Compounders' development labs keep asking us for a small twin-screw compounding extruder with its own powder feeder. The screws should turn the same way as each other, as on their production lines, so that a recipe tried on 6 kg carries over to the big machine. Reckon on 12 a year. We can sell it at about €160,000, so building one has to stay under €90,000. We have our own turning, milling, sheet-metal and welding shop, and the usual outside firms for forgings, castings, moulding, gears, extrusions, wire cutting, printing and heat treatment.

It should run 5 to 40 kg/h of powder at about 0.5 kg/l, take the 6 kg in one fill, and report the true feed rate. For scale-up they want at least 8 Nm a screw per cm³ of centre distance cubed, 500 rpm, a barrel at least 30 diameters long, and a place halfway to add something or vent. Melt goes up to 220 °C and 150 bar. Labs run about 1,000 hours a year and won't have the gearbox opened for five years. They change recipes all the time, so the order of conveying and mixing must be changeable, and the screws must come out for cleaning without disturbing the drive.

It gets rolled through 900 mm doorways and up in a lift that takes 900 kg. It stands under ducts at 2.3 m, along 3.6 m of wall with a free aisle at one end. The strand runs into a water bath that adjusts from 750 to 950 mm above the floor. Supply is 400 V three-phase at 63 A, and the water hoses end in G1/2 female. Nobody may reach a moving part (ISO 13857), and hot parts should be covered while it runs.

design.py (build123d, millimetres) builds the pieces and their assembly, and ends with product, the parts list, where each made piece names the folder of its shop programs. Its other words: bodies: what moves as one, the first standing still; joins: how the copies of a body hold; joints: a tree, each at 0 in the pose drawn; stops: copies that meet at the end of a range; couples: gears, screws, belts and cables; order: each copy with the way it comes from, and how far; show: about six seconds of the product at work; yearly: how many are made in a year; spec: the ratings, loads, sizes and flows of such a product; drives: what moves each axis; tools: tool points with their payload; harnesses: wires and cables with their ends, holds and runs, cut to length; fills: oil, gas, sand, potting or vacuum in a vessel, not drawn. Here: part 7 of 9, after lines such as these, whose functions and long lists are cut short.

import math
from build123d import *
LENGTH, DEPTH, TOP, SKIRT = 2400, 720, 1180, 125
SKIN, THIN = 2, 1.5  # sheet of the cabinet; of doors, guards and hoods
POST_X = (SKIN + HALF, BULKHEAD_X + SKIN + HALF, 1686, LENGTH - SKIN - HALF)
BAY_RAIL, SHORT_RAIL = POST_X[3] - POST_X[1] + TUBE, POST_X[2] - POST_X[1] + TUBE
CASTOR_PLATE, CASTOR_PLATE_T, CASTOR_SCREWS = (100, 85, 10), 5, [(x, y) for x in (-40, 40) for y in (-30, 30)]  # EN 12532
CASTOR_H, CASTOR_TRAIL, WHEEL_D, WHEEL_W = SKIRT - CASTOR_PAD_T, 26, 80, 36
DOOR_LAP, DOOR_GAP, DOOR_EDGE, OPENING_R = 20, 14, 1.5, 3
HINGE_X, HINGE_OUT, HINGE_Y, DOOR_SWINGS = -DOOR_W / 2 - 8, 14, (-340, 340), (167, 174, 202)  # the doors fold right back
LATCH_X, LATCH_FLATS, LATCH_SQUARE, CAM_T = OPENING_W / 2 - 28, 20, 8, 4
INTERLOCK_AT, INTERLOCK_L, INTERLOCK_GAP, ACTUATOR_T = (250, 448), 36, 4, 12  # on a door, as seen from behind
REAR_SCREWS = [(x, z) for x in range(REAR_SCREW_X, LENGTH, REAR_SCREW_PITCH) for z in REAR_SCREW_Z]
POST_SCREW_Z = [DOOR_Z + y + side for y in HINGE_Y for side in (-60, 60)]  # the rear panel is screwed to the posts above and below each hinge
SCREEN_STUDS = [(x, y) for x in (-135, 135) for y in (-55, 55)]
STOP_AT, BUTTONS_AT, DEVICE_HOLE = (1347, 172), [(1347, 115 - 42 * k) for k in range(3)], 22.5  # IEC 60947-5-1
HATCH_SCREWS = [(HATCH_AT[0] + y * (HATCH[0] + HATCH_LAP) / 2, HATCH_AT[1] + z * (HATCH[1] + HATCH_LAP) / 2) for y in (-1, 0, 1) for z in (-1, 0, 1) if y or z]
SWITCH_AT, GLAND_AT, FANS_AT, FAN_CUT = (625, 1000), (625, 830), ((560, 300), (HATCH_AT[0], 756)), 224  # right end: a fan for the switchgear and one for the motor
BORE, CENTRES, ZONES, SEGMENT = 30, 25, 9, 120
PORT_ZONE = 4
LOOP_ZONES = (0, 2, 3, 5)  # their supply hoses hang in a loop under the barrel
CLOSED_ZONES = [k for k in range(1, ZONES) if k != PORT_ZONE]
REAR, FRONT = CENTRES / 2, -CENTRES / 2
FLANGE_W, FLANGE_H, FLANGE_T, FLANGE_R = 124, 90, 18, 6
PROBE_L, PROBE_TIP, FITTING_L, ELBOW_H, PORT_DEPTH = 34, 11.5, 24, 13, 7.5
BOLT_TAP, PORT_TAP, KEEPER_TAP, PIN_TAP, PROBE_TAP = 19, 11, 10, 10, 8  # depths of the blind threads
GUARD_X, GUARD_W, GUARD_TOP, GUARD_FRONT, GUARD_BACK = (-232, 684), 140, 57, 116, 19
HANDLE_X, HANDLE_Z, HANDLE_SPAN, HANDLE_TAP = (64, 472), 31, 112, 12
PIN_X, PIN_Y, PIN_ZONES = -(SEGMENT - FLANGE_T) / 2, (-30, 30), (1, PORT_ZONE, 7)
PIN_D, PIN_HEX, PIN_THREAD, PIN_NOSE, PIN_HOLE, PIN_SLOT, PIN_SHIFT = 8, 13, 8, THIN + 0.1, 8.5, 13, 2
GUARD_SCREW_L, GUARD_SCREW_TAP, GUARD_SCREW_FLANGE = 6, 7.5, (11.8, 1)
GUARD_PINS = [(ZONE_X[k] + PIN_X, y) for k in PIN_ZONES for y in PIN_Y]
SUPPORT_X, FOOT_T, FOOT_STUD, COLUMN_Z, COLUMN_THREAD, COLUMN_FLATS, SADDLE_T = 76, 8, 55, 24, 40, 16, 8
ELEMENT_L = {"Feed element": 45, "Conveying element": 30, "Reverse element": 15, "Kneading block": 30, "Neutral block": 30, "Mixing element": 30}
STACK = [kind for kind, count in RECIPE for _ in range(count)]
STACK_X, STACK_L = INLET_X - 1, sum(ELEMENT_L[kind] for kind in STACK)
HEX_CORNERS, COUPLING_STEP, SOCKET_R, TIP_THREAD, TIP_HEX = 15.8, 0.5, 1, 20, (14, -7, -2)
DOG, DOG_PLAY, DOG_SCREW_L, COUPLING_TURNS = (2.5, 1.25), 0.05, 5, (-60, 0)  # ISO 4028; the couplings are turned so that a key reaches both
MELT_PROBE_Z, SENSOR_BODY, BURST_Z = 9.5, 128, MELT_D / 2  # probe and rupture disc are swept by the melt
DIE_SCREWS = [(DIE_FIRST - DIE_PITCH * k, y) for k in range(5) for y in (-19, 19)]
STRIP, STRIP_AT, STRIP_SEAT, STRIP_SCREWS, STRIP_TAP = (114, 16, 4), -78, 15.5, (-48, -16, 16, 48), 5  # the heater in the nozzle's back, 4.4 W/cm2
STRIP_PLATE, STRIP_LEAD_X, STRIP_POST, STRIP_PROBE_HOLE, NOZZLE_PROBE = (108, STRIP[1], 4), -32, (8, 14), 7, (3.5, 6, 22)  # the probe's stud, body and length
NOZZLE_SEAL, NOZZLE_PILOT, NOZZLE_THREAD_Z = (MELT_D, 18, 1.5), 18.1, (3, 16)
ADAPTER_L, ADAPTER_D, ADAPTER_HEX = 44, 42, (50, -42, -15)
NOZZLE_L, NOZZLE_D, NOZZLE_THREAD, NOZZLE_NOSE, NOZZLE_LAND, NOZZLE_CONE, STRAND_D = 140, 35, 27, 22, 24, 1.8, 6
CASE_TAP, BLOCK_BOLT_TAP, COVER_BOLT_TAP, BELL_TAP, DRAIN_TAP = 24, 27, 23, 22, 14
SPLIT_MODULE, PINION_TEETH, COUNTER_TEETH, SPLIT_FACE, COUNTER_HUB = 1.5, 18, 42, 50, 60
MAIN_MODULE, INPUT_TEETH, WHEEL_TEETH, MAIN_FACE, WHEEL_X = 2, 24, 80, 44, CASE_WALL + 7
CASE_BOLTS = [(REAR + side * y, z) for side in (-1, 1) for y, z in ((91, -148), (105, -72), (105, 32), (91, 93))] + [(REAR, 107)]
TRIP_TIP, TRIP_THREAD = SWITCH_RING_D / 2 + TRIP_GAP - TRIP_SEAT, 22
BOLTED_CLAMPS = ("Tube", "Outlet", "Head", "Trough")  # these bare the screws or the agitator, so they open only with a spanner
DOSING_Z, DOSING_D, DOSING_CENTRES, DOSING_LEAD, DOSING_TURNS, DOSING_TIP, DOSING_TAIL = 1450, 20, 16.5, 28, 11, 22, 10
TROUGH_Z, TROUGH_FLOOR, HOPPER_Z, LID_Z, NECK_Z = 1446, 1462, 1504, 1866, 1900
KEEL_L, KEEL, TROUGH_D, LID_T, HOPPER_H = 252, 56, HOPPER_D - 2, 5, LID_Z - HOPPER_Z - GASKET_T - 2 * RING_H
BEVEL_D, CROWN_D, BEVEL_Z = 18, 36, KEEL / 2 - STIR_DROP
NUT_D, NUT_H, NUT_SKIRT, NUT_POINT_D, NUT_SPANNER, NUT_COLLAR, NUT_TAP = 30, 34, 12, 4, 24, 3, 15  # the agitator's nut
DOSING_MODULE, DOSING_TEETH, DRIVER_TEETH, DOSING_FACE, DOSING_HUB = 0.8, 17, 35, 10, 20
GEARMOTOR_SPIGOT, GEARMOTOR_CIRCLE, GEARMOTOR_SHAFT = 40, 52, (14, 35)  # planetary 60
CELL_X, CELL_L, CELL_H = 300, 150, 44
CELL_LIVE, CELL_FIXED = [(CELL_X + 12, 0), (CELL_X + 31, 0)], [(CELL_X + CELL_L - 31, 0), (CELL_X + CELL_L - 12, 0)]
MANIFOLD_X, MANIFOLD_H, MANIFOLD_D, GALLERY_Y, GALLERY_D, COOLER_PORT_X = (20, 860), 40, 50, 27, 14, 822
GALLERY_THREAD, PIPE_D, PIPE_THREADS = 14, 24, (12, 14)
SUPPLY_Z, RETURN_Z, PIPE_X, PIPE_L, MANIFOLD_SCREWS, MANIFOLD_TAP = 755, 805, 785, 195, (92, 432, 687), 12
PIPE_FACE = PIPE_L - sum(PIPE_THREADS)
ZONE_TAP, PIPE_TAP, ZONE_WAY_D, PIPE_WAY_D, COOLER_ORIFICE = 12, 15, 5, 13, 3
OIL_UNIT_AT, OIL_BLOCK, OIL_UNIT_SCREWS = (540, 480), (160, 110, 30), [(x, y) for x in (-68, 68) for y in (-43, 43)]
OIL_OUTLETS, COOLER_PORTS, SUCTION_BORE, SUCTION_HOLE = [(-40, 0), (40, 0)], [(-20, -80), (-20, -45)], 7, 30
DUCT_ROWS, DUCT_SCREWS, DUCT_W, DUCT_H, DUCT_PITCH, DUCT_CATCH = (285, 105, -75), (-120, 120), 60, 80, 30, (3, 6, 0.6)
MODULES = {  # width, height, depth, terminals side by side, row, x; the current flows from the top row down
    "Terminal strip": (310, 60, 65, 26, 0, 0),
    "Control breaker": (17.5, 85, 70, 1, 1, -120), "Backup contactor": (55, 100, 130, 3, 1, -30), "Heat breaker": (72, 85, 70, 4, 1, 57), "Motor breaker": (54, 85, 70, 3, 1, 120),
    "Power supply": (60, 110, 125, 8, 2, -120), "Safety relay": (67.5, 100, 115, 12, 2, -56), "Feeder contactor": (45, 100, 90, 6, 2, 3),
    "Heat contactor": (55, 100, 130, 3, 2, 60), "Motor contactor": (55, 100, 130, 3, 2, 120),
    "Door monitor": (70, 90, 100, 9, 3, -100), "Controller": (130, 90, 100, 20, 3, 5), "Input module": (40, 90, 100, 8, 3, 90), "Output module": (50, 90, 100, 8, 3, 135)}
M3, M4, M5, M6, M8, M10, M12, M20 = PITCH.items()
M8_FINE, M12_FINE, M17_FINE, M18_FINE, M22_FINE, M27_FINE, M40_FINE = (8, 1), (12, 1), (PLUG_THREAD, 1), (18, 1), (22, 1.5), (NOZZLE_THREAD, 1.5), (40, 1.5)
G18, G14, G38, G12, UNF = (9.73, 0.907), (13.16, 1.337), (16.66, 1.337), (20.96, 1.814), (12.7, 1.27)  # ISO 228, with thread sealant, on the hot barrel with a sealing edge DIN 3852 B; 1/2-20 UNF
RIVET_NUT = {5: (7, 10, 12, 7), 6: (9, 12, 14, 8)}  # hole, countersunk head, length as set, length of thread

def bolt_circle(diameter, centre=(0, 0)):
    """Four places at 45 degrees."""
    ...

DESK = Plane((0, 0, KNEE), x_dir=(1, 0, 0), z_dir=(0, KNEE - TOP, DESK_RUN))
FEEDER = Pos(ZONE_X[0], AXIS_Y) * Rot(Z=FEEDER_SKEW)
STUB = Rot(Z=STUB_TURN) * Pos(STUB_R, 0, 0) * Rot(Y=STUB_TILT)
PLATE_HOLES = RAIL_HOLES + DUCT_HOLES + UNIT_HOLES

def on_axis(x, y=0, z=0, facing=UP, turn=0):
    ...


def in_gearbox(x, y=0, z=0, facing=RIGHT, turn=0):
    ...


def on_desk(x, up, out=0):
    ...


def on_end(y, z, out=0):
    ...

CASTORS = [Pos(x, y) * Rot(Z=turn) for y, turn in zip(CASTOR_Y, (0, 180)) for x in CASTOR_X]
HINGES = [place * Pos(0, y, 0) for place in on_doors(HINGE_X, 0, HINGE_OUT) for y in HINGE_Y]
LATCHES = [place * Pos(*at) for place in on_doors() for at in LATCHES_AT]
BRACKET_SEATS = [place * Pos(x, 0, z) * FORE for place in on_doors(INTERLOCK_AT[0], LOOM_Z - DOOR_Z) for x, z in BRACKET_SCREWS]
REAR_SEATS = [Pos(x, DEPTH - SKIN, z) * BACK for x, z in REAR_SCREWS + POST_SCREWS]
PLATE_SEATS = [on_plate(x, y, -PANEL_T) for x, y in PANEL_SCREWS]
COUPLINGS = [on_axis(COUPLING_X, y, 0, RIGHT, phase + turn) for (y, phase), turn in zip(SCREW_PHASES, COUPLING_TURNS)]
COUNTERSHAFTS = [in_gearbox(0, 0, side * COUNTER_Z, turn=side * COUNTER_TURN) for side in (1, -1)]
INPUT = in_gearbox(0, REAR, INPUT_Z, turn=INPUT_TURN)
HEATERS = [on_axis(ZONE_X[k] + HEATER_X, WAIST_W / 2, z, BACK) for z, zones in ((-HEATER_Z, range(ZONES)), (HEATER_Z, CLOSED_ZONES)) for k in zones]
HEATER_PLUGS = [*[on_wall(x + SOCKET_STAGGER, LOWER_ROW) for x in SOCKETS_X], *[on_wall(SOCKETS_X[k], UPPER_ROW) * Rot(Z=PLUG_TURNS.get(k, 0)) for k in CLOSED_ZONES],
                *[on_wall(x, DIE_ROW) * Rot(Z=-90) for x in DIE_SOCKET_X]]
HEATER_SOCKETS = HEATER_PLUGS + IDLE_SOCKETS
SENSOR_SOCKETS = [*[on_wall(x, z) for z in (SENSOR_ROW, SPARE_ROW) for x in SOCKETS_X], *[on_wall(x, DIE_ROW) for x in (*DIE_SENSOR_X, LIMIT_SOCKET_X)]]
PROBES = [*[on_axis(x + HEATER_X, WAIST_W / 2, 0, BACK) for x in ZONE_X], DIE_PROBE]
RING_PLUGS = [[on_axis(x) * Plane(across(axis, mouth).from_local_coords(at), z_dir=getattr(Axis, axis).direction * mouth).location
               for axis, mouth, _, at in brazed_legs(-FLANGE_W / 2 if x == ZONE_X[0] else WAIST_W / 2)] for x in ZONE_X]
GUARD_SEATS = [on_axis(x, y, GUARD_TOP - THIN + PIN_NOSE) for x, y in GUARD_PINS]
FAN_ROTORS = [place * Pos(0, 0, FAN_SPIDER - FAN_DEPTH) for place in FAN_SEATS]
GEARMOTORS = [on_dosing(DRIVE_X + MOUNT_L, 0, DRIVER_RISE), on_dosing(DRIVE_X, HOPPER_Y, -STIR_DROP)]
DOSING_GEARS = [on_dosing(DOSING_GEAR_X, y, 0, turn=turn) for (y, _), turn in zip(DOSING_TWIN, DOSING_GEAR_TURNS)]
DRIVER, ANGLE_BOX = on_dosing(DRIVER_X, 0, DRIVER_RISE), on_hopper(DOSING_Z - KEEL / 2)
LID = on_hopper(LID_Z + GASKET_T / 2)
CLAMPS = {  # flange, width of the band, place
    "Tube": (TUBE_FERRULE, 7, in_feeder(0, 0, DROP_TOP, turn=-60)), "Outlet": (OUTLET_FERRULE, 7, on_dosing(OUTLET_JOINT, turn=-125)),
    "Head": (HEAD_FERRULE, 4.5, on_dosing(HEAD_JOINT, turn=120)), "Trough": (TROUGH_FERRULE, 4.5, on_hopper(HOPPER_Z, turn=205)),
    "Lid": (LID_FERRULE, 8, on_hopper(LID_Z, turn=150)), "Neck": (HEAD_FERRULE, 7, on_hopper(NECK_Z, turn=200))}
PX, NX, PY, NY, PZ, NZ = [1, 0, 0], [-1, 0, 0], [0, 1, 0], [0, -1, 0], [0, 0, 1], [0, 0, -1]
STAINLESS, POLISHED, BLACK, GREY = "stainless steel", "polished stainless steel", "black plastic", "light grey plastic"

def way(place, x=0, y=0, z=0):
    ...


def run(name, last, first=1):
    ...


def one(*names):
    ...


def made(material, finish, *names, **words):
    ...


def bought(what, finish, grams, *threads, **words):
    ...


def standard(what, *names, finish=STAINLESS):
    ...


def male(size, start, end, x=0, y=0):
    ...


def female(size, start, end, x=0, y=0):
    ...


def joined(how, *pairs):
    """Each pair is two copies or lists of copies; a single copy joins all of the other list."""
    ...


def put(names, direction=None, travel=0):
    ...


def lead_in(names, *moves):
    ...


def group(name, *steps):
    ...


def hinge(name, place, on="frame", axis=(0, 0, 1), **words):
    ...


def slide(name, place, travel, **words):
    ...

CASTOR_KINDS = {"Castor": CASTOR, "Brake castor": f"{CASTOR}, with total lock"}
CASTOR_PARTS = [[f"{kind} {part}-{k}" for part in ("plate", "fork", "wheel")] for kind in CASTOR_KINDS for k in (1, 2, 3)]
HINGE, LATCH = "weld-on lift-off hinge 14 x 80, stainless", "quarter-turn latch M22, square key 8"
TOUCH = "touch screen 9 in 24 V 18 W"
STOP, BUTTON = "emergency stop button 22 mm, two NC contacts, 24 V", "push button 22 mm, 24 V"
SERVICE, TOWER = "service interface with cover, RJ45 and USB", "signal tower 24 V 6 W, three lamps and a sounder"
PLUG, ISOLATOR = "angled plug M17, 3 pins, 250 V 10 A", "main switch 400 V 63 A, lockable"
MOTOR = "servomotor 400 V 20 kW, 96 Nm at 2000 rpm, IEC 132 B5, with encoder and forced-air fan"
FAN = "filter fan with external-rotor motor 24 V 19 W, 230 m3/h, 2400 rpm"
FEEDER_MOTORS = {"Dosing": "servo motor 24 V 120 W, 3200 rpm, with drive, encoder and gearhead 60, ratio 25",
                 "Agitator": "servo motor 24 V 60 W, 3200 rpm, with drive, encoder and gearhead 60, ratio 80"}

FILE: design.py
VALVE = "cartridge solenoid valve 2/2, normally shut, G1/4, 24 V 8 W"
ANGLE = "right-angle gearbox, reducer of ratio 2, 20 Nm, stainless"
ROLLERS, STACKED, AXIAL = "cylindrical roller bearing NJ2204", "tandem roller thrust bearing 8 x 30 x 118, eight stages", "roller thrust bearing 89308"
BALLS, COVER_BALLS = "deep-groove ball bearing 6207 C3", "deep-groove ball bearing 6307 C3"

pieces = {
    **made("stainless steel 304", STAINLESS, "Front sill", "Rear sill", "Rear top rail", "Cross rail", "Rear post", "Front post", "Step post", "Deck rail", "Desk rail",
           "Top rail", "Bed rail", "Lower plate rail", "Upper plate rail", "Loom bar", "Tie bar", "Bed plate", "Support pad", "Feeder pad", "Castor pad", "Front panel", "Deck", "Bulkhead",
           "Left panel", "Right panel", "Floor sheet", "Splash sheet", "Rear panel", "Door", "Lantern", "Lantern cover", "Barrel guard", "Hood", "Hood back", "Hood side", "Shaft tube",
           "Agitator shaft", "Feeder head"),
    **made("stainless steel 304", STAINLESS, "Supply manifold", "Return manifold",
           threads=[{**female(G12, 0, 0), "from": [PIPE_X, MANIFOLD_D, 0], "to": [PIPE_X, MANIFOLD_D - PIPE_TAP, 0]}]),
    **made("stainless steel 304", STAINLESS, "Water pipe", threads=[male(G12, 0, -PIPE_THREADS[0]), male(G12, PIPE_FACE, PIPE_FACE + PIPE_THREADS[1])]),
    **made("stainless steel 304", STAINLESS, "Guard pin", threads=[male(M6, 0, -PIN_THREAD)]),
    **made("stainless steel 304", STAINLESS, "Support foot", threads=[male(M20, FOOT_T + 4, FOOT_STUD)]),
    **made("stainless steel 304", STAINLESS, "Support column", threads=[female(M20, 0, COLUMN_THREAD)]),
    **made("bronze CuAl10", "bronze", "Support saddle"),
    **made("galvanised steel DX51D", "zinc steel", "Electrical plate"),
    **made("ductile iron GJS-600", "grey paint", "Front case", "Thrust block"),
    **made("cast iron GJL-300", "grey paint", "Reduction case", "Gearbox cover", "Bell housing"),
    **made("case-hardening steel 20MnCr5", "steel", "Long output shaft", "Short output shaft", "Input shaft", "Countershaft", "Counter gear", "Main wheel"),
    **made("alloy steel 42CrMo4", "steel", "Thrust collar", "Coupling", "Dosing gear", "Dosing driver"),
    **made("PTFE", "white plastic", "Packing"),
    **made("stainless steel 420", "#6b5a4e steel", "Feed segment", "Port plug", "Die plate"),
    **made("stainless steel 430", "#6b5a4e steel", "Ring plug"),
    **made("stainless steel 420", "#6b5a4e steel", "Barrel segment", "Port segment", threads=[female(M6, FLANGE_H / 2, FLANGE_H / 2 - PIN_TAP, PIN_X, y) for y in PIN_Y]),
    **made("stainless steel 440C", POLISHED, *ELEMENT_L, "Setting ring"),
    **made("tool steel H13", "steel", "Screw shaft", threads=[female(M8, 1 - STACK_L, 1 + TIP_THREAD - STACK_L)]),
    **made("stainless steel 17-4PH", STAINLESS, "Screw tip", threads=[male(M8, 1, TIP_THREAD - 3)]),
    **made("stainless steel 420", POLISHED, "Upper die", "Lower die", "Breaker plate"),
    **made("stainless steel 420", POLISHED, "Nozzle adapter", threads=[female(M27_FINE, -ADAPTER_L, NOZZLE_NOSE - 3 - ADAPTER_L)]),
    **made("stainless steel 420", POLISHED, "Nozzle", threads=[male(M27_FINE, *NOZZLE_THREAD_Z)]),
    **made("stainless steel 316L", POLISHED, "Feed adapter", "Drop tube", "Tube ferrule", "Discharge tube", "Discharge branch", "Trough", "Outlet spout", "Drive spout",
           "Hopper foot ring", "Hopper", "Hopper top ring", "Lid", "Filler neck", "Vent stub", "Agitator", "Dosing screw"),
    **made("stainless steel 316L", POLISHED, "Agitator nut", threads=[female(M8, 0, NUT_TAP)]),
    **made("aluminium 6061-T6", "aluminium", "Motor mount", "Upright", "Weigh plate", "Feeder base"),
    **made("acetal (POM)", "white plastic", "Stop block"),
    **made("stainless steel 304", STAINLESS, "Door rail", "Door stile", "Interlock bracket", "Partition", "Hinge post", "Hatch"),
    **made("bronze CuSn12", "bronze", "Packing follower", "Locating ring"),
    **made("stainless steel 17-4PH", POLISHED, "Dosing spindle"),
    **made("stainless steel 316L", POLISHED, "Hopper grid"),
    **made("aluminium 6061-T6", "aluminium", "Gusset"),
    **made("stainless steel 304", STAINLESS, "Hood bar", "Heater plate"),
    # Stainless screws are A2-70, the die flange's A4-80, black ones 10.9; those in gearbox, couplings, feeder and castors take thread locker, hot ones anti-seize paste.
    **standard("ISO7380 M4x10", "Magnet screw"), **standard("ISO7380 M5x8", "Hood screw"), **standard("ISO7380 M5x10", "Cover screw"),
    **standard("ISO7380 M5x12", "Switchgear screw", "Handle screw", "Hatch screw"), **standard("ISO7380 M6x12", "Latch screw", "Manifold screw", "Oil unit screw"),
    **standard("ISO7380 M6x16", "Adapter screw", "Rear panel screw", "Plate screw", "Bracket screw"),
    **standard("ISO4762 M4x20", "Heater screw"), **standard("ISO4762 M4x30", "Die heater screw"), **standard("ISO4762 M5x16", "Gearmotor screw"), **standard("ISO4762 M5x45", "Mount screw"),
    **standard("ISO4762 M5x70", "Angle gearbox screw"), **standard("ISO4762 M6x16", "Port screw"), **standard("ISO4762 M6x20", "Support screw", "Upright screw", "Cell foot screw", "Follower screw"),
    **standard("ISO4762 M6x25", "Head screw", "Cell top screw", "Base screw", "Gusset screw"), **standard("ISO4762 M6x30", "Stop block screw"),
    **standard("ISO4762 M6x45", "Overload stop"), **standard("ISO4032 M6", "Overload nut"), **standard("ISO7089 M6", "Stop block washer"), **standard("ISO7089 M12", "Motor washer"),
    **standard("ISO4762 M8x16", "Castor screw"), **standard("ISO4762 M8x25", "Die flange screw"), **standard("ISO4762 M8x30", "Die screw", finish="blackened steel"),
    **standard("ISO4762 M3x12", "Nozzle heater screw"),
    **standard("ISO4762 M10x35", "Barrel bolt", "Bell bolt", finish="blackened steel"), **standard("ISO4762 M10x45", "Die plate bolt", finish="blackened steel"),
    **standard("ISO4762 M12x35", "Cover bolt", finish="blackened steel"),
    **standard("ISO4762 M12x40", "Foot bolt", "Motor bolt", finish="blackened steel"), **standard("ISO4762 M12x50", "Lantern bolt", "Block bolt", finish="blackened steel"),
    **standard("ISO4762 M12x110", "Tie bolt", finish="blackened steel"),
    **standard("ISO4026 M3x4", "Gear screw"), **standard("ISO4026 M4x4", "Spindle screw"), **standard("ISO4026 M5x5", "Hub screw"),
    **standard("ISO4035 M20", "Support nut"), **standard("ISO4032 M4", "Screen nut"),
    **standard("ISO2338 8x16", "Case dowel", "Lantern dowel", "Barrel dowel", finish="steel"), **standard("ISO2338 4x20", "Tandem pin", finish="steel"),
    **standard("ISO2338 6x12", "Die dowel", "Mount dowel", finish="steel"), **standard("ISO2338 4x10", "Outlet dowel"),
    "Ball inner ring": bought(BALLS, "steel", 85), "Ball outer ring": bought(BALLS, "steel", 205),
    "Cover ball inner ring": bought(COVER_BALLS, "steel", 130), "Cover ball outer ring": bought(COVER_BALLS, "steel", 330),
    **{f"{name} rivet nut": bought(f"countersunk rivet nut M{size[0]}, knurled, stainless", STAINLESS, grams, female(size, thread - length, -length))
       for name, size, grams in (("Frame", M6, 3.7), ("Plate", M5, 1.7), ("Hatch", M5, 1.7)) for *_, length, thread in [RIVET_NUT[size[0]]]},
    "Sealing washer": bought("bonded sealing washer 12.7 x 18 x 1.5", "zinc steel", 1.2),  # its FKM lip is one with the ring
    "Counter key": bought("parallel key DIN 6885 A 8 x 7 x 50", "steel", 21),
    "Coupling screw": bought("set screw with dog point ISO 4028 M4 x 5, 45H", "blackened steel", 0.3, male(M4, DOG_SCREW_L, DOG[1])),
    "Guard screw": bought("flanged button screw ISO 7380-2 M5 x 6", STAINLESS, 2.4, male(M5, 0, -GUARD_SCREW_L)),
    "Wheel key": bought("parallel key DIN 6885 A 12 x 8 x 40", "steel", 28),
    "Input key": bought("parallel key DIN 6885 A 10 x 8 x 45", "steel", 27),
    "Roller inner ring": bought(ROLLERS, "steel", 45), "Roller outer ring": bought(ROLLERS, "steel", 100),
    "Tandem bearing core": bought(STACKED, "steel", 140), "Tandem bearing case": bought(STACKED, "steel", 380),
    "Thrust bearing washer": bought(AXIAL, "steel", 195), "Thrust bearing race": bought(AXIAL, "steel", 285),
    "Needle bearing": bought("needle bearing HK1816", "steel", 18), "Counter bearing": bought("needle bearing HK3020", "steel", 42), "Tail bearing": bought("needle bearing RNA6903", "steel", 42),
    "Output seal": bought("lip seal 18 x 24 x 3, FKM", "black rubber", 1, material="rubber FKM"),
    "Input seal": bought("lip seal 35 x 52 x 7, FKM", "black rubber", 12, material="rubber FKM"),
    "Block O-ring": bought("O-ring 148 x 3, FKM", "black rubber", 6, material="rubber FKM"),
    "Cover O-ring": bought("O-ring 254 x 3, FKM", "black rubber", 11, material="rubber FKM"),
    "Burst plug": bought("rupture disc plug 350 bar, 1/2-20 UNF", STAINLESS, 15, male(UNF, 16, 28)),
    "Sight glass": bought("oil sight glass G1/2", "brass", 30, male(G12, 0, -10)),
    "Breather": bought("breather G3/8", "brass", 40, male(G38, 0, -10)),
    "Drain plug": bought("screw plug DIN 908 G3/8", "zinc steel", 25, male(G38, 0, -12)),
    "Eye bolt": bought("eye bolt DIN 580 M12", "zinc steel", 180, male(M12, 0, -20)),
    "Torque limiter": bought("ball-detent torque limiter coupling 110 Nm, keyed clamp hubs 32 and 38", "steel", 5200),
    "Trip sensor": bought("flush inductive sensor M8, range 2, 24 V", "nickel", 20, male(M8_FINE, TRIP_THREAD, TRIP_TIP)), **standard("ISO4035 M8x1", "Trip sensor nut"),
    "Motor case": bought(MOTOR, "black paint", 82000), "Motor shaft": bought(MOTOR, "steel", 1200),
    **{name: unit for kind, what in CASTOR_KINDS.items() for name, unit in (
        (f"{kind} plate", bought(what, STAINLESS, 450)), (f"{kind} fork", bought(what, STAINLESS, 600)),
        (f"{kind} wheel", bought(what, "white plastic", 160, material="PA6")))},
    "Hinge pin": bought(HINGE, STAINLESS, 75, material="stainless steel 304"), "Hinge socket": bought(HINGE, STAINLESS, 45, material="stainless steel 304"),
    "Door gasket": bought("self-adhesive EPDM foam strip 10 x 6", "black rubber", 30, material="foam"),
    "Latch housing": bought(LATCH, STAINLESS, 40, male(M22_FINE, 0, -16)), "Latch spindle": bought(LATCH, STAINLESS, 20, female(M6, 0.5 - CAM_T - DOOR_GAP - THIN - SKIN, -7)),
    "Latch cam": bought("latch cam 38", STAINLESS, 25), "Latch nut": bought("lock nut M22 x 1.5", STAINLESS, 10, female(M22_FINE, 0, 5)),
    "Interlock sensor": bought("coded magnetic safety sensor M18, two channels, 24 V", STAINLESS, 45, male(M18_FINE, 0, -INTERLOCK_L)),
    "Interlock nut": bought("lock nut M18 x 1", STAINLESS, 7, female(M18_FINE, 0, 4)), "Interlock magnet": bought("coded magnet 25 x 12", "#d0280f plastic", 15, female(M4, 0, -10)),
    "Screen case": bought(TOUCH, "aluminium", 1600, *[male(M4, 0, -10, x, y) for x, y in SCREEN_STUDS]),
    "Screen bezel": bought(TOUCH, "#232a36 plastic", 50), "Screen glass": bought(TOUCH, "#c3d2da plastic", 250),
    "Stop body": bought(STOP, "#e6c832 plastic", 70, male(M22_FINE, 0, -16)), "Stop mushroom": bought(STOP, "#d0280f plastic", 20),
    "Button body": bought(BUTTON, BLACK, 30, male(M22_FINE, 0, -16)), "Button cap": bought(BUTTON, BLACK, 4),
    "Device nut": bought("ring nut M22 x 1.5", BLACK, 2, female(M22_FINE, 0, 5)),
    "Service port": bought(SERVICE, "#a9adb3 plastic", 220), "Service cover": bought(SERVICE, "white plastic", 50),
    "Tower stand": bought(TOWER, BLACK, 140, male(M22_FINE, 0, -12)), "Green lamp": bought(TOWER, "#14783c plastic", 55), "Amber lamp": bought(TOWER, "#f2540f plastic", 55),
    "Red lamp": bought(TOWER, "#e00f1e plastic", 55), "Sounder": bought(TOWER, BLACK, 70),
    "Heater socket": bought("panel socket M17, 3 pins, 250 V 10 A", "nickel", 25, male(M17_FINE, 0, -18), male(M17_FINE, 3, 12)),
    "Heater socket nut": bought("lock nut M17 x 1", "nickel", 5, female(M17_FINE, 0, 4)),
    "Heater plug": bought(PLUG, "nickel", 70, female(M17_FINE, 4, 12)), "Heater plug cap": bought(PLUG, BLACK, 4),
    "Socket cap": bought("blanking cap M17", "nickel", 15, female(M17_FINE, 4, 12)),
    "Sensor socket": bought("panel socket M12, 4 pins", "nickel", 15, male(M12_FINE, 0, -18), male(M12_FINE, 3, 12)),
    "Sensor socket nut": bought("lock nut M12 x 1", "nickel", 3, female(M12_FINE, 0, 4)),
    "Sensor plug": bought("plug M12, 4 pins", "nickel", 20, female(M12_FINE, 4, 12)),
    "Sensor cap": bought("blanking cap M12", "nickel", 10, female(M12_FINE, 4, 12)),
    "Solenoid valve": bought(VALVE, BLACK, 210, male(G14, 0, -10)), "Valve O-ring": bought(VALVE, "black rubber", 0.1, material="rubber EPDM"),
    "Supply fitting": bought("hose fitting G1/4, DN6", STAINLESS, 30, male(G14, 0, -10)),
    "Check valve": bought("hose fitting with check valve G1/4, DN6", STAINLESS, 32, male(G14, 0, -10)),
    "Water switch": bought("pressure switch 1 to 10 bar, G3/8, 24 V", "brass", 110, male(G38, 0, -10)),
    "Gallery plug": bought("screw plug DIN 908 G3/8, stainless", STAINLESS, 25, male(G38, 0, -12)),
    "Oil way plug": bought("sunk socket plug G1/8, stainless", STAINLESS, 2.5, male(G18, -0.2, -5)),
    **dict.fromkeys(("Feed zone plug", "Adapter plug"), bought("short screw plug G1/8, stainless", STAINLESS, 6, male(G18, 0, -5))),
    "Purge plug": bought("screw plug DIN 908 G1/4, stainless", STAINLESS, 16, male(G14, 0, -12)),

    "Oil unit": bought("oil circulation unit 24 V 40 W: twin gear pump 2 x 0.6 l/min with relief valve, filter, flow switch and plate cooler", "aluminium", 4200,
                       female(G38, 0, -DRAIN_TAP), *[female(G18, 0, -PORT_DEPTH, *at) for at in OIL_OUTLETS], *[female(M6, 0, -14, *at) for at in OIL_UNIT_SCREWS],
                       *[{**female(G18, 0, 0), "from": [x, OIL_BLOCK[1] / 2, z], "to": [x, OIL_BLOCK[1] / 2 - PORT_DEPTH, z]} for x, z in COOLER_PORTS]),
    "Suction fitting": bought("hose fitting G3/8, DN10", STAINLESS, 50, male(G38, 0, -10)),
    **dict.fromkeys(("Barrel fitting", "Cooler fitting", "Oil fitting"), bought("hose fitting G1/8, DN6", STAINLESS, 20, male(G18, 0, -5))),
    **dict.fromkeys(("Barrel elbow", "Cooler elbow", "Oil elbow"), bought("swivel hose elbow G1/8, DN6", STAINLESS, 30, male(G18, 0, -6))),
    "Heater": bought("twin cartridge heater 10 x 80, 230 V 1000 W", STAINLESS, 120),
    "Die heater": bought("twin cartridge heater 8 x 40, 230 V 500 W", STAINLESS, 110),
    "Thermocouple": bought("bayonet thermocouple type J, adapter M8 x 1", STAINLESS, 30, male((8, 1), 0, -6)),
    "Limit thermostat": bought("ceramic limit thermostat, opens at 280 C, manual reset, 24 V 2 A, stud M4", "#d8d4c8 plastic", 18, male(M4, 0, -6)),
    "Die thermostat": bought("ceramic limit thermostat, opens at 280 C, manual reset, 250 V 10 A, stud M4, potted leads", "#d8d4c8 plastic", 18, male(M4, 0, -6)),
    "Nozzle heater": bought("mica strip heater 16 x 114, 230 V 75 W", STAINLESS, 38),
    "Nozzle thermocouple": bought("screw-in thermocouple type J, M4", STAINLESS, 6, male(M4, 0, -NOZZLE_PROBE[0])),
    "Nozzle seal": bought("sealing ring DIN 7603 A 12 x 18 x 1.5, soft copper", "copper", 2, material="copper"),
    "Pressure sensor": bought("melt pressure sensor 350 bar, 24 V, 1/2-20 UNF", STAINLESS, 260, male(UNF, 16, 28), male(M12_FINE, SENSOR_BODY, SENSOR_BODY + 9)),
    "Pressure plug": bought("screened plug M12, 4 pins", BLACK, 25, female(M12_FINE, SENSOR_BODY, SENSOR_BODY + 10)),
    "Melt probe": bought("melt thermocouple type J, 1/2-20 UNF", STAINLESS, 60, male(UNF, 16, 28)),
    "Guard handle": bought("bow handle 112, phenolic", BLACK, 40, *[female(M5, 0, HANDLE_TAP, end * HANDLE_SPAN / 2) for end in (-1, 1)], material="bakelite"),
    "Sleeve": bought("silicone compensator with clamp end 77.5", "white plastic", 50, material="silicone"),
    "Filler cap": bought("silicone filler cap with clamp end 91", "white plastic", 95, material="silicone"),
    "Discharge filter": bought("vent filter bag, polyester needle felt, cuff 60", "white plastic", 25, material="felt"),
    "Lid filter": bought("vent filter bag, polyester needle felt, cuff 38", "white plastic", 20, material="felt"),
    "Tube band": bought("worm-drive hose clip 50 to 70", STAINLESS, 25), "Stub band": bought("worm-drive hose clip 32 to 50", STAINLESS, 20),
    **{f"{name} gasket": bought(f"ferrule gasket {CLAMPS[name][0]}, silicone", "white plastic", round(CLAMPS[name][0] / 20), material="silicone") for name in ("Outlet", "Head", "Trough", "Lid")},
    **{f"{name} clamp{half}": bought(f"hinged ferrule clamp {flange}, band {band}, {'hexagon' if name in BOLTED_CLAMPS else 'wing'} nut", POLISHED, round(40 + flange * band / 5))
       for name, (flange, band, _) in CLAMPS.items() for half in ("", " back")},
    "Agitator seal": bought("PTFE lip seal 14 x 24 x 7", "black rubber", 4, material="rubber FKM"),  # this seal and the next have a PTFE lip in an FKM case
    "Dosing seal": bought("PTFE lip seal 10 x 14 x 3", "black rubber", 1, material="rubber FKM"),
    "Grease nipple": bought("grease nipple DIN 71412 A M6", STAINLESS, 3, male(M6, 0, -5.5)),
    "Dosing bush": bought("sintered bronze bush 10 x 14 x 10", "bronze", 5), "Dosing washer": bought("thrust washer 10 x 16 x 1, PEEK", "#c9bca0 plastic", 0.2, material="PEEK"),
    "Angle gearbox": bought(ANGLE, POLISHED, 1400), "Angle input": bought(ANGLE, STAINLESS, 60),
    "Angle output": bought(ANGLE, STAINLESS, 150, male(M8, TROUGH_FLOOR + 5.5 - DOSING_Z + KEEL / 2, TROUGH_FLOOR + 18 - DOSING_Z + KEEL / 2)),
    **{f"{name} motor case": bought(what, "black paint", 1950, *[female(M5, 0, 11, x, y) for x, y in bolt_circle(GEARMOTOR_CIRCLE)]) for name, what in FEEDER_MOTORS.items()},
    **{f"{name} motor shaft": bought(what, "steel", 80) for name, what in FEEDER_MOTORS.items()},
    "Load cell": bought("single-point load cell 60 kg", "aluminium", 500, *[female(M6, 0, 18, x) for x, _ in CELL_FIXED], *[female(M6, CELL_H, CELL_H - 18, x) for x, _ in CELL_LIVE]),
    "Main switch front": bought(ISOLATOR, "#e6c832 plastic", 50, male(M22_FINE, 0, -14)), "Main switch knob": bought(ISOLATOR, "#d0280f plastic", 25),
    "Main switch block": bought(ISOLATOR, GREY, 350, female(M22_FINE, -SKIN, -16)),
    "Mains gland": bought("cable gland 40 x 1.5", GREY, 60, male(M40_FINE, 0, -12)), "Gland nut": bought("lock nut 40 x 1.5", GREY, 8, female(M40_FINE, 0, 6)),
    "Filter fan": bought(FAN, GREY, 1400), "Fan rotor": bought(FAN, BLACK, 400), "Air outlet": bought("outlet filter 251 x 251", GREY, 500),
    "Mounting rail": bought("top-hat rail 35 x 7.5, 330 long", "zinc steel", 115),
    "Duct": bought("slotted wiring duct 60 x 80, 330 long", "grey plastic", 105), "Riser duct": bought("slotted wiring duct 60 x 80, 840 long", "grey plastic", 270),
    "Duct cover": bought("duct cover 60, 330 long", "grey plastic", 50, material="PVC"), "Riser cover": bought("duct cover 60, 840 long", "grey plastic", 125, material="PVC"),
    "Door monitor": bought("safety module for three coded door sensors 24 V 2 W", "#e6c832 plastic", 380),
    "Servo amplifier": bought("servo amplifier 400 V 22 kW with safe torque off and an auxiliary output", "dark grey paint", 14000), "Line filter": bought("line filter 400 V 55 A", "aluminium", 3000),
    "Controller": bought("programmable controller 24 V 12 W", "dark grey plastic", 550), "Input module": bought("weighing and input module 24 V 2 W", "dark grey plastic", 180),
    "Output module": bought("output module 24 V 2 W", "dark grey plastic", 180),
    "Power supply": bought("power supply 230 V to 24 V 480 W, outputs fused 8 A", "aluminium", 1000), "Safety relay": bought("safety relay 24 V, two channels, with monitored reset and feedback loop", "#e6c832 plastic", 320),
    **{f"{name} contactor": bought("contactor 400 V 50 A with mirror contacts, coil 24 V", GREY, 950) for name in ("Heat", "Backup", "Motor")},
    "Control breaker": bought("circuit breaker 230 V 6 A", GREY, 110), "Feeder contactor": bought("contactor 24 V 20 A, four poles and a mirror contact, coil 24 V", GREY, 350),
    "Heat breaker": bought("circuit breaker with 30 mA residual-current trip (RCBO), 400 V 32 A, four poles", GREY, 520),
    "Zone controller": bought("two-loop temperature controller with fused solid-state relays 230 V 10 A, limit cut-out and cooling output, on a plug-through bus", "dark grey plastic", 520),
    "Zone coupler": bought("feed-in and bus coupler 400 V 32 A", "dark grey plastic", 420),
    "Zone rail": bought("top-hat rail 35 x 7.5, 850 long, stainless", STAINLESS, 310, material="stainless steel 304"),
    "Grommet": bought("snap-in grommet 28, bore 20", "black rubber", 4, material="rubber EPDM"),
    "Partition grommet": bought("snap-in sealing grommet 12, for cables of 4 to 6", "black rubber", 1, material="rubber EPDM"),
    "Partition seal": bought("self-adhesive EPDM foam strip 15 x 6", "black rubber", 7, material="foam"),
    "Earth stud": bought("weld-on earth stud M6 with toothed washer and nut", STAINLESS, 12, material="stainless steel 304"),
    "Motor breaker": bought("circuit breaker 400 V 40 A, three poles", GREY, 360), "Terminal strip": bought("terminal strip with earth terminals, 400 V", "grey plastic", 700),
}

BARREL = ["Feed segment-1", *run("Barrel segment", PORT_ZONE - 1), "Port segment-1", *run("Barrel segment", len(CLOSED_ZONES), PORT_ZONE)]
ELEMENTS = [[f"{kind}-{side * STACK.count(kind) + STACK[: k + 1].count(kind)}" for k, kind in enumerate(STACK)] for side in (0, 1)]
ZONE_UNITS = [*run("Zone controller", ZONES), "Zone coupler-1"]
DUCTS, DUCT_COVERS = [*run("Duct", len(DUCT_ROWS)), "Riser duct-1"], [*run("Duct cover", len(DUCT_ROWS)), "Riser cover-1"]
DOORS, BUTTONS = ("water door", "gearbox door", "switchgear door"), ("start button", "stop button", "reset button")
DOOR_LATCHES, FANS = {door: [f"{door} {level} latch" for level in ("lower", "upper")] for door in DOORS}, ("switchgear fan", "drive fan")
LATCH_JOINTS = [name for pair in DOOR_LATCHES.values() for name in pair]
GUARD_SCREWS = {f"guard screw {k}": round(360 * GUARD_SCREW_L / M5[1]) for k in range(1, len(GUARD_PINS) + 1)}  # the turn that frees each
FRAME_NUTS = run("Frame rivet nut", len(REAR_SEATS + PLATE_SEATS + BRACKET_SEATS))
NUT_RAILS = (one("Rear sill", "Rear top rail") * (len(REAR_SCREWS) // 2) + sorted(run("Rear post", len(POST_X)) * len(POST_SCREW_Z))
             + one("Lower plate rail", "Upper plate rail") * 2 + one("Rear top rail") * len(BRACKET_SEATS))
BOND_STUDS = list(zip(run("Earth stud", 4, 2), run("Earth stud", 7, 5)))  # on the rail, on the door
CLAMPED = {"Tube": one("Tube ferrule", "Sleeve"), "Outlet": one("Outlet spout", "Discharge branch"), "Head": one("Feeder head", "Drive spout"),
           "Trough": one("Trough", "Hopper foot ring"), "Lid": one("Hopper top ring", "Lid"), "Neck": one("Filler neck", "Filler cap")}

bodies = {
    # The ferrule clamps open on hinges, so that lid, hopper and trough come off; the service cover lifts; the support column is screwed up and locked
    "frame": [],
    "rear screw": [*one("Long output shaft", "Main wheel", "Wheel key", "Thrust collar", "Thrust bearing washer", "Coupling", "Screw shaft", "Setting ring", "Screw tip"),
                   *one("Ball inner ring", "Cover ball inner ring"), *run("Coupling screw", 2), *ELEMENTS[0]],
    "front screw": [*one("Short output shaft", "Locating ring", "Tandem bearing core"), "Coupling-2", "Screw shaft-2", "Setting ring-2", "Screw tip-2", *run("Coupling screw", 4, 3), *ELEMENTS[1]],
    **{name: [f"Countershaft-{k}", *[copy for piece in ("Counter gear", "Counter key", "Roller inner ring") for copy in run(piece, 2 * k, 2 * k - 1)]]
       for k, name in enumerate(("upper countershaft", "lower countershaft"), 1)},
    "input shaft": [*one("Input shaft", "Input key", "Torque limiter", "Motor shaft"), *run("Ball inner ring", 3, 2)],  # the limiter's halves part at 110 Nm
    "dosing drive": one("Dosing motor shaft", "Dosing driver", "Hub screw"),
    **{f"dosing screw {k}": [f"{piece}-{k}" for piece in ("Dosing screw", "Dosing spindle", "Spindle screw", "Dosing gear", "Gear screw")] for k in (1, 2)},
    "agitator drive": ["Hub screw-2", *one("Agitator motor shaft", "Agitator shaft", "Angle input")],
    "agitator": one("Angle output", "Agitator", "Agitator nut"),
    **{name: [f"Fan rotor-{k}"] for k, name in enumerate(FANS, 1)},
    "guard": ["Barrel guard-1", *run("Guard handle", 2), *run("Handle screw", 4)],
    **{name: [f"Guard screw-{k}"] for k, name in enumerate(GUARD_SCREWS, 1)},
    **{name: [f"{piece}-{k}" for piece in ("Door", "Door gasket", "Air outlet", "Interlock magnet", "Magnet screw")] + [BOND_STUDS[k - 1][1]]
       + [copy for piece in ("Door rail", "Door stile", "Hinge socket", "Latch housing", "Latch nut") for copy in run(piece, 2 * k, 2 * k - 1)] for k, name in enumerate(DOORS, 1)},
    **{name: [f"{piece}-{k}" for piece in ("Latch spindle", "Latch cam", "Latch screw")] for k, name in enumerate(LATCH_JOINTS, 1)},
    "emergency stop": one("Stop mushroom"),
    **{name: [f"Button cap-{k}"] for k, name in enumerate(BUTTONS, 1)},
    "main switch": one("Main switch knob"),
    **{f"castor {k}": [fork] for k, (_, fork, _) in enumerate(CASTOR_PARTS, 1)},
    **{f"wheel {k}": [wheel] for k, (*_, wheel) in enumerate(CASTOR_PARTS, 1)},
}

joins = [
    *joined("weld",  # TIG; the skin's seams are ground and brushed
            (run("Cross rail", 5), "Front sill-1"), (run("Cross rail", 5), "Rear sill-1"), (run("Castor pad", 3), "Front sill-1"), (run("Castor pad", 6, 4), "Rear sill-1"),
            (run("Rear post", 4), "Rear sill-1"), (run("Rear post", 4), "Rear top rail-1"), ([*run("Front post", 3), "Step post-1"], "Front sill-1"),
            (run("Front post", 3), "Desk rail-1"), (run("Top rail", 3), "Desk rail-2"), (run("Top rail", 3), "Rear top rail-1"),
            (run("Cross rail", 8, 6), ["Front post-1", "Front post-2", "Step post-1"]), (run("Cross rail", 8, 6), ["Rear post-2", "Rear post-3", "Rear post-1"]),
            ("Deck rail-1", one("Step post", "Front post")), (run("Bed rail", 2), "Cross rail-6"), (run("Bed rail", 2), "Cross rail-7"), (run("Bed rail", 2), "Bed plate-1"),
            ("Floor sheet-1", ["Cross rail-1", "Cross rail-4", "Lower plate rail-1"]), ("Upper plate rail-1", run("Top rail", 3, 2)),
            *[(bar, run("Top rail", 3)) for bar in run("Loom bar", 2)], (run("Tie bar", 2), "Bed rail-2"), ("Earth stud-1", "Right panel-1"), ("Zone rail-1", "Deck-1"),
            ("Splash sheet-1", ["Floor sheet-1", "Front post-1", "Rear post-2"]), ("Support pad-1", "Cross rail-8"), ("Feeder pad-1", ["Top rail-1", "Desk rail-2"]),
            ("Left panel-1", one("Step post", "Rear post", "Front panel", "Deck")), ("Right panel-1", ["Front post-3", "Rear post-4", "Front panel-1"]),
            ("Deck-1", one("Deck rail", "Rear top rail", "Front panel", "Bulkhead")), ("Front panel-1", one("Front sill", "Rear top rail", "Bulkhead")),
            (run("Earth stud", 7, 2), ["Rear top rail-1"] * 3 + run("Door", 3)), ("Partition-1", one("Splash sheet", "Deck", "Left panel")), ("Hinge post-1", "Rear panel-1"),
            (run("Hinge pin", 6), "Rear panel-1"), *[(run(piece, 6), sorted(run("Door", 3) * 2)) for piece in ("Door rail", "Door stile", "Hinge socket")],
            ("Drop tube-1", one("Feed adapter", "Tube ferrule")), ("Discharge tube-1", "Discharge branch-1"), ("Trough-1", one("Outlet spout", "Drive spout")),
            ("Hopper-1", one("Hopper foot ring", "Hopper top ring", "Hopper grid")), ("Lid-1", one("Filler neck", "Vent stub")), ("Hood-1", run("Hood side", 2)), (run("Hood bar", 2), run("Hood side", 2))),
    *joined("press",
            (one("Ball inner ring", "Cover ball inner ring", "Thrust collar"), "Long output shaft-1"), (run("Ball inner ring", 3, 2), "Input shaft-1"),
            (run("Roller inner ring", 4), sorted(run("Countershaft", 2) * 2)), (run("Roller outer ring", 4), one("Reduction case", "Front case")),
            (run("Needle bearing", 2) + run("Output seal", 2) + one("Lantern dowel"), "Front case-1"), (one("Tail bearing", "Tandem pin") + run("Counter bearing", 4), "Thrust block-1"),
            (run("Counter gear", 4), sorted(run("Countershaft", 2) * 2)), ("Main wheel-1", "Long output shaft-1"),
            (one("Tandem bearing core", "Locating ring"), "Short output shaft-1"), ("Thrust bearing washer-1", "Thrust collar-1"), ("Input seal-1", "Gearbox cover-1"),
            (run("Dosing bush", 4) + run("Dosing seal", 2), "Feeder head-1"), ("Agitator seal-1", "Trough-1"), (run("Mount dowel", 2), "Upright-1"), (run("Outlet dowel", 2), "Outlet spout-1"),
            (one("Sleeve", "Discharge filter"), "Discharge tube-1"), ("Lid filter-1", "Vent stub-1"),
            (run("Case dowel", 2) + run("Case dowel", 6, 5), "Reduction case-1"), (run("Case dowel", 4, 3), "Thrust block-1"), (run("Die dowel", 2), "Lower die-1"),
            *[(run("Barrel dowel", 2 * k + 2, 2 * k + 1), host) for k, host in enumerate(["Lantern-1", *BARREL])]),
    *joined("braze", (run("Ring plug", sum(map(len, RING_PLUGS))), [segment for segment, plugs in zip(BARREL, RING_PLUGS) for _ in plugs])),
    *joined("crimp", (FRAME_NUTS, NUT_RAILS), (run("Plate rivet nut", len(PLATE_HOLES)), "Electrical plate-1"), (run("Hatch rivet nut", len(HATCH_SCREWS)), "Right panel-1")),
    *joined("clamp", ("Torque limiter-1", one("Input shaft", "Motor shaft")),
            (run("Tube band", 2), one("Sleeve", "Discharge filter")), ("Stub band-1", "Lid filter-1"),
            *[(f"{name} clamp{half}-1", pair) for name, pair in CLAMPED.items() for half in ("", " back")]),
    *joined("snap", ("Service port-1", "Front panel-1"), (run("Heater plug cap", len(HEATER_PLUGS)), run("Heater plug", len(HEATER_PLUGS))), (run("Filter fan", 2), one("Right panel", "Hatch")),
            (run("Air outlet", 3), run("Door", 3)), (DUCT_COVERS, DUCTS), (ZONE_UNITS, "Zone rail-1"), *[(f"{name}-1", f"Mounting rail-{row + 1}") for name, (*_, row, _) in MODULES.items()]),
    *joined("glue", ("Partition seal-1", "Partition-1"), *[(sorted(run("Door gasket", 3) * 2), run(piece, 6)) for piece in ("Door rail", "Door stile")]),
]

joints = [
    hinge("rear screw", in_gearbox(0, REAR)), hinge("front screw", in_gearbox(0, FRONT)), hinge("input shaft", INPUT),
    hinge("upper countershaft", COUNTERSHAFTS[0]), hinge("lower countershaft", COUNTERSHAFTS[1]),
    hinge("dosing drive", GEARMOTORS[0]), *[hinge(f"dosing screw {k}", place) for k, place in enumerate(DOSING_GEARS, 1)],
    hinge("agitator drive", GEARMOTORS[1]), hinge("agitator", ANGLE_BOX), *map(hinge, FANS, FAN_ROTORS),
    *[{**hinge(name, place), "type": "screw", "pitch": M5[1], "range": [0, turn], "comes_out": True} for (name, turn), place in zip(GUARD_SCREWS.items(), GUARD_SEATS)],
    slide("guard", on_axis(*GUARD_PINS[0], GUARD_TOP), [0, 180], after=GUARD_SCREWS, comes_out=True, holds_by="hand"),  # unscrewed, it is lifted off by its handles
    *[hinge(name, place, axis=(0, -1, 0), range=[0, swing], after=dict.fromkeys(DOOR_LATCHES[name], 90), lifts_off=True, holds_by="hand")
      for name, place, swing in zip(DOORS, HINGES[::2], DOOR_SWINGS)],
    *[hinge(name, place, on=DOORS[k // 2], range=[0, 90]) for k, (name, place) in enumerate(zip(LATCH_JOINTS, LATCHES))],
    slide("emergency stop", on_desk(*STOP_AT), [-4, 0]),  # it latches, and a twist frees it
    *[slide(name, on_desk(*at), [-4, 0]) for name, at in zip(BUTTONS, BUTTONS_AT)],
    hinge("main switch", on_end(*SWITCH_AT), range=[-90, 0]),
    *[hinge(f"castor {k}", place * Pos(0, 0, CASTOR_H - 15)) for k, place in enumerate(CASTORS, 1)],  # the rear three have a pedal that locks them
    *[hinge(f"wheel {k}", place * Pos(0, -CASTOR_TRAIL, WHEEL_D / 2), on=f"castor {k}", axis=(1, 0, 0)) for k, place in enumerate(CASTORS, 1)],
]

couples = [
    {"follows": "input shaft", "drive": "rear screw", "ratio": -WHEEL_TEETH / INPUT_TEETH, "between": one("Input shaft", "Main wheel")},
    {"follows": "upper countershaft", "drive": "rear screw", "ratio": -PINION_TEETH / COUNTER_TEETH, "between": one("Counter gear", "Long output shaft")},
    {"follows": "lower countershaft", "drive": "rear screw", "ratio": -PINION_TEETH / COUNTER_TEETH, "between": ["Counter gear-3", "Long output shaft-1"]},
    {"follows": "front screw", "drive": "upper countershaft", "ratio": -COUNTER_TEETH / PINION_TEETH, "between": ["Short output shaft-1", "Counter gear-2"]},  # the lower one drives it too
    *[{"follows": f"dosing screw {k}", "drive": "dosing drive", "ratio": -DRIVER_TEETH / DOSING_TEETH, "between": [f"Dosing gear-{k}", "Dosing driver-1"]} for k in (1, 2)],
    {"follows": "agitator drive", "drive": "agitator", "ratio": CROWN_D / BEVEL_D, "between": one("Angle input", "Angle output"), "unit": True},
]

OUT_OF_DESK, FROM_BEHIND = way(DESK.location, z=1), (0, DEPTH, 0)
TO_DRIVE, TO_OUTLET, FEEDER_BACK, FEEDER_FRONT = way(FEEDER, 1), way(FEEDER, -1), way(FEEDER, y=1), way(FEEDER, y=-1)
UP_STUB = way(LID * STUB, z=1)


def close_clamp(name, *detour):
    flange, _, place = CLAMPS[name]
    return [lead_in(f"{name} clamp{half}-1", way(place, y=side * 28), *detour, way(place, y=side * (flange / 2 - 23))) for half, side in ((" back", -1), ("", 1))]


def into_lantern(bolt, draw):
    """The first four of a kind, two from each side."""
    return [lead_in(run(bolt, k + 1, k), (draw, 0, 0), (0, side * 60, 0)) for k, side in ((1, -1), (3, 1))]


def plugged_segment(zone):
    """Its cooling ring is brazed shut and leak-tested before the bore is finished."""
    first = 1 + sum(map(len, RING_PLUGS[:zone]))
    return group(f"zone {zone + 1}", put(BARREL[zone]), *[put(f"Ring plug-{k}", way(place, z=1), 20) for k, place in enumerate(RING_PLUGS[zone], first)]), put(f"@zone {zone + 1}", NX, 40)


cabinet_steps = [
    put("Front sill-1"), put(run("Cross rail", 5), PY, 50), put("Rear sill-1", PY, 50), put(run("Castor pad", 6), NZ, 30),
    put("Floor sheet-1", PZ, 30), put("Lower plate rail-1", PZ, 50),
    put([*run("Rear post", 4), *run("Front post", 3), "Step post-1"], PZ, 50), put(run("Cross rail", 8, 6), PZ, 600), put("Deck rail-1", NY, 60), put("Splash sheet-1", NX, 40),
    put("Partition-1", PZ, 320), put(run("Bed rail", 2), PZ, 600), put(run("Tie bar", 2), PY, 300), put("Bed plate-1", PZ, 600), put("Support pad-1", PZ, 50), put(["Desk rail-1", "Rear top rail-1"], PZ, 50),
    put(run("Top rail", 3), PZ, 50), put("Desk rail-2", PZ, 50), put("Upper plate rail-1", PX, 800), put("Feeder pad-1", PZ, 30), put(run("Loom bar", 2), PX, BAY_RAIL + 10),
    put(run("Earth stud", 4, 2), NY, 20), group("right end", put("Right panel-1"), put("Earth stud-1", NX, 20)), put("@right end", PX, 30),
    group("deck", put("Deck-1"), put("Zone rail-1", PY, 230)), put("@deck", NX, 1000), put("Left panel-1", NX, 30),
    put("Bulkhead-1", PZ, 500), lead_in("Front panel-1", (0, 0, 5), (0, -800, 0)),
    *[put(castor, NZ, 30) for castor in CASTOR_PARTS], put(run("Castor screw", len(CASTORS) * len(CASTOR_SCREWS)), NZ, 130),
    put(FRAME_NUTS[: -len(BRACKET_SEATS)], PY, 300), lead_in(FRAME_NUTS[-len(BRACKET_SEATS) :], (0, 0, -20), (0, 60, 0)),
    put([*one("Screen case", "Screen bezel", "Screen glass", "Stop body", "Stop mushroom", "Service port", "Service cover"), *run("Button body", 3), *run("Button cap", 3)], OUT_OF_DESK, 70),
    lead_in([*run("Screen nut", 4), *run("Device nut", 4)], way(DESK.location, z=-56), FROM_BEHIND),
]

gearbox_steps = [
    group("gearbox",
          put("Reduction case-1"), put(["Roller outer ring-1", "Roller outer ring-3", *run("Case dowel", 2)], NX, 30),  # an NJ bearing comes apart: each ring is pressed on its own seat
          group("thrust block", put("Thrust block-1"), put("Oil way plug-1", NY, 20), put(run("Counter bearing", 2), NX, 30), put([*run("Counter bearing", 4, 3), "Tandem pin-1"], PX, 90),
                group("short output", put("Short output shaft-1"), put("Locating ring-1", NX, 120), put("Tail bearing-1", PX, 50), put(one("Tandem bearing core", "Tandem bearing case"), PX, 20)),
                *[group(f"countershaft {k}", put(f"Countershaft-{k}"), put(f"Counter key-{2 * k}", way(place, 1), 20), put(f"Counter gear-{2 * k}", NX, 90), put(f"Roller inner ring-{2 * k}", NX, 30))
                  for k, place in enumerate(COUNTERSHAFTS, 1)],
                group("splitter shafts", put("@short output"), put("@countershaft 1", PZ, 40), put("@countershaft 2", NZ, 40)),
                put("@splitter shafts", NX, 250),  # they go in together, in mesh; a forked plate behind the pinion presses the tail bearing home
                *[lead_in(f"Counter key-{2 * k - 1}", way(place, 6), (80, 0, 0)) for k, place in enumerate(COUNTERSHAFTS, 1)],
                put(["Counter gear-1", "Counter gear-3"], PX, 90), put(["Roller inner ring-1", "Roller inner ring-3"], PX, 30),  # the countershafts' front ends stand on the anvil
                put("Block O-ring-2", PX, 30)),
          put("@thrust block", NX, 40), put(run("Sealing washer", 4), PX, 100), put(run("Block bolt", 4), PX, 150),
          group("long output", put("Long output shaft-1"), put(one("Ball inner ring", "Ball outer ring"), NX, 450), put("Wheel key-1", PY, 30), put("Main wheel-1", PX, 100),
                put(one("Cover ball inner ring", "Cover ball outer ring"), PX, 60), put("Thrust collar-1", PX, 40), put(one("Thrust bearing washer", "Thrust bearing race"), PX, 30)),
          group("input", put("Input shaft-1"), put(["Ball inner ring-2", "Ball outer ring-2"], NX, 30), put(["Ball inner ring-3", "Ball outer ring-3"], PX, 150)),
          group("main shafts", put("@long output"), put("@input", NZ, 40)),  # they go in together, in mesh
          put("@main shafts", PX, 510), put([*run("Case dowel", 6, 5), "Cover O-ring-1"], PX, 130), put("Gearbox cover-1", PX, 150),
          put(run("Cover bolt", len(CASE_BOLTS)), PX, 140), put("Input seal-1", PX, 100), put("Input key-1", way(INPUT, 1), 150),
          put(run("Case dowel", 4, 3), NX, 180),
          group("front case", put("Front case-1"), put(one("Needle bearing", "Lantern dowel"), NX, 30), put(["Needle bearing-2", "Roller outer ring-2", "Roller outer ring-4", "Block O-ring-1"], PX, 100)),
          put("@front case", NX, 180),
          put(run("Tie bolt", 4), NX, 200), put(run("Output seal", 2), NX, 70), put(one("Sight glass", "Drain plug"), PY, 60), put(["Breather-1", *run("Eye bolt", 2)], PZ, 40)),
    lead_in("@gearbox", (0, 0, 3), (115, 0, 0), FROM_BEHIND),
    *[lead_in(run("Foot bolt", 6)[side::2], (0, 0, lift), (30, 0, 0), FROM_BEHIND) for side, lift in enumerate((340, 45))],
    put("Oil elbow-1", PZ, 20), put("Oil elbow-2", PX, 20), put("Suction fitting-2", PY, 60),
    group("oil unit", put("Oil unit-1"), put([*run("Oil fitting", 2), "Suction fitting-1"], PX, 20), put(run("Cooler fitting", 2), PZ, 20)),
    lead_in("@oil unit", (-40, 0, 0), FROM_BEHIND), lead_in(run("Oil unit screw", 4), (70, 0, 0), FROM_BEHIND),
]

# Limiter, bell and motor pass through the hatch in the right end, beside the switchgear; a workshop crane's jib reaches in over the motor's eye.
motor_steps = [
    put("Torque limiter-1", PX, 1000), put("Bell housing-1", PX, 1000),
    lead_in(run("Bell bolt", 2), (50, 0, 0), (0, 0, 60), FROM_BEHIND), lead_in(run("Bell bolt", 4, 3), (50, 0, 0), (0, 0, -23), FROM_BEHIND),
    group("trip sensor", put("Trip sensor-1"), put("Trip sensor nut-1", NZ, 25)), put("@trip sensor", PZ, 40),
    put(one("Motor case", "Motor shaft"), PX, 900),
    *[lead_in(run(piece, k + 1, k), (draw, 0, 0), (0, 0, lift), (800, 0, 0)) for piece, draw in (("Motor washer", 5), ("Motor bolt", 41)) for k, lift in ((1, 30), (3, -20))],
]

barrel_steps = [
    put("Support foot-1", PZ, 30), put(run("Support screw", 2), PZ, 60), put("Support nut-1", PZ, 60), put("Support column-1", PZ, 50), put("Support saddle-1", PZ, 20),
    put("Lantern-1", NX, 160), *into_lantern("Lantern bolt", -55),
    lead_in(run("Coupling", 2), (-33, 0, 0), (0, -130, 0)), *[lead_in(each, (22, 0, 0), (0, -130, 0)) for each in ("Packing-1", "Packing follower-1", run("Follower screw", 2))],
    put(run("Barrel dowel", 2), NX, 20), *plugged_segment(0), *into_lantern("Barrel bolt", 40),
    *[step for k in range(1, ZONES) for step in (
        put(run("Barrel dowel", 2 * k + 2, 2 * k + 1), NX, 20), *plugged_segment(k), put(run("Barrel bolt", 4 * k + 4, 4 * k + 1), NX, 40))],
    group("screws",
          *[group(name, put(f"Screw shaft-{k}"), put(f"Setting ring-{k}", NX, STACK_L + 15), *[put(element, NX, STACK_L + 5 - sum(ELEMENT_L[kind] for kind in STACK[:n])) for n, element in enumerate(ELEMENTS[k - 1])],
                  put(f"Screw tip-{k}", NX, 25)) for k, name in enumerate(("rear stack", "front stack"), 1)],
          put("@rear stack"), put("@front stack", NY, 20)),
    put("@screws", NX, 1200), *[put(run("Coupling screw", 2 * k, 2 * k - 1), way(place, y=1), 100) for k, place in enumerate(COUPLINGS, 1)],
    put("Lantern cover-1", PZ, 180), put(run("Cover screw", 2), NY, 20), put(run("Cover screw", 4, 3), PY, 20),
    put(run("Barrel dowel", 2 * ZONES + 2, 2 * ZONES + 1), NX, 30), put("Die plate-1", NX, 30), put(run("Die plate bolt", 4), NX, 70),
    group("die", put("Lower die-1"), put(["Nozzle adapter-1", *run("Die dowel", 2)], PZ, 40), put("Upper die-1", PZ, 40), put(run("Die screw", len(DIE_SCREWS)), PZ, 60),
          put("Nozzle seal-1", NX, 70), put("Nozzle-1", NX, 70)),
    put("Breaker plate-1", NX, 20), put("Burst plug-1", NZ, 40),
    put("@die", NX, 20), put(run("Die flange screw", 4), NX, 30), put("Melt probe-1", PZ, 50), put("Pressure sensor-1", PZ, 100), put("Pressure plug-1", PZ, 20),
    put("Port plug-1", PZ, 50), put(run("Port screw", 4), PZ, 30), put(run("Guard pin", len(GUARD_PINS)), PZ, 20),
    put([*run("Barrel fitting", ZONES + len(LOOP_ZONES), ZONES + 1), *run("Barrel elbow", ZONES - len(LOOP_ZONES))], NZ, 20),
    put(one("Feed zone plug", "Purge plug"), NY, 40), put([*run("Limit thermostat", ZONES), "Die thermostat-1"], PY, 40),
    put([*run("Heater", len(HEATERS)), *one("Die heater", "Nozzle heater"), *run("Thermocouple", len(PROBES)), *run("Barrel fitting", ZONES)], PY, 110),
    put("Heater plate-1", PY, 30), put([*run("Heater screw", len(HEATERS)), *one("Die heater screw", "Nozzle thermocouple"), *run("Nozzle heater screw", len(STRIP_SCREWS))], PY, 50),
]

SOCKET_NUTS = dict(zip(run("Heater socket nut", len(HEATER_SOCKETS)) + run("Sensor socket nut", len(SENSOR_SOCKETS)), HEATER_SOCKETS + SENSOR_SOCKETS))
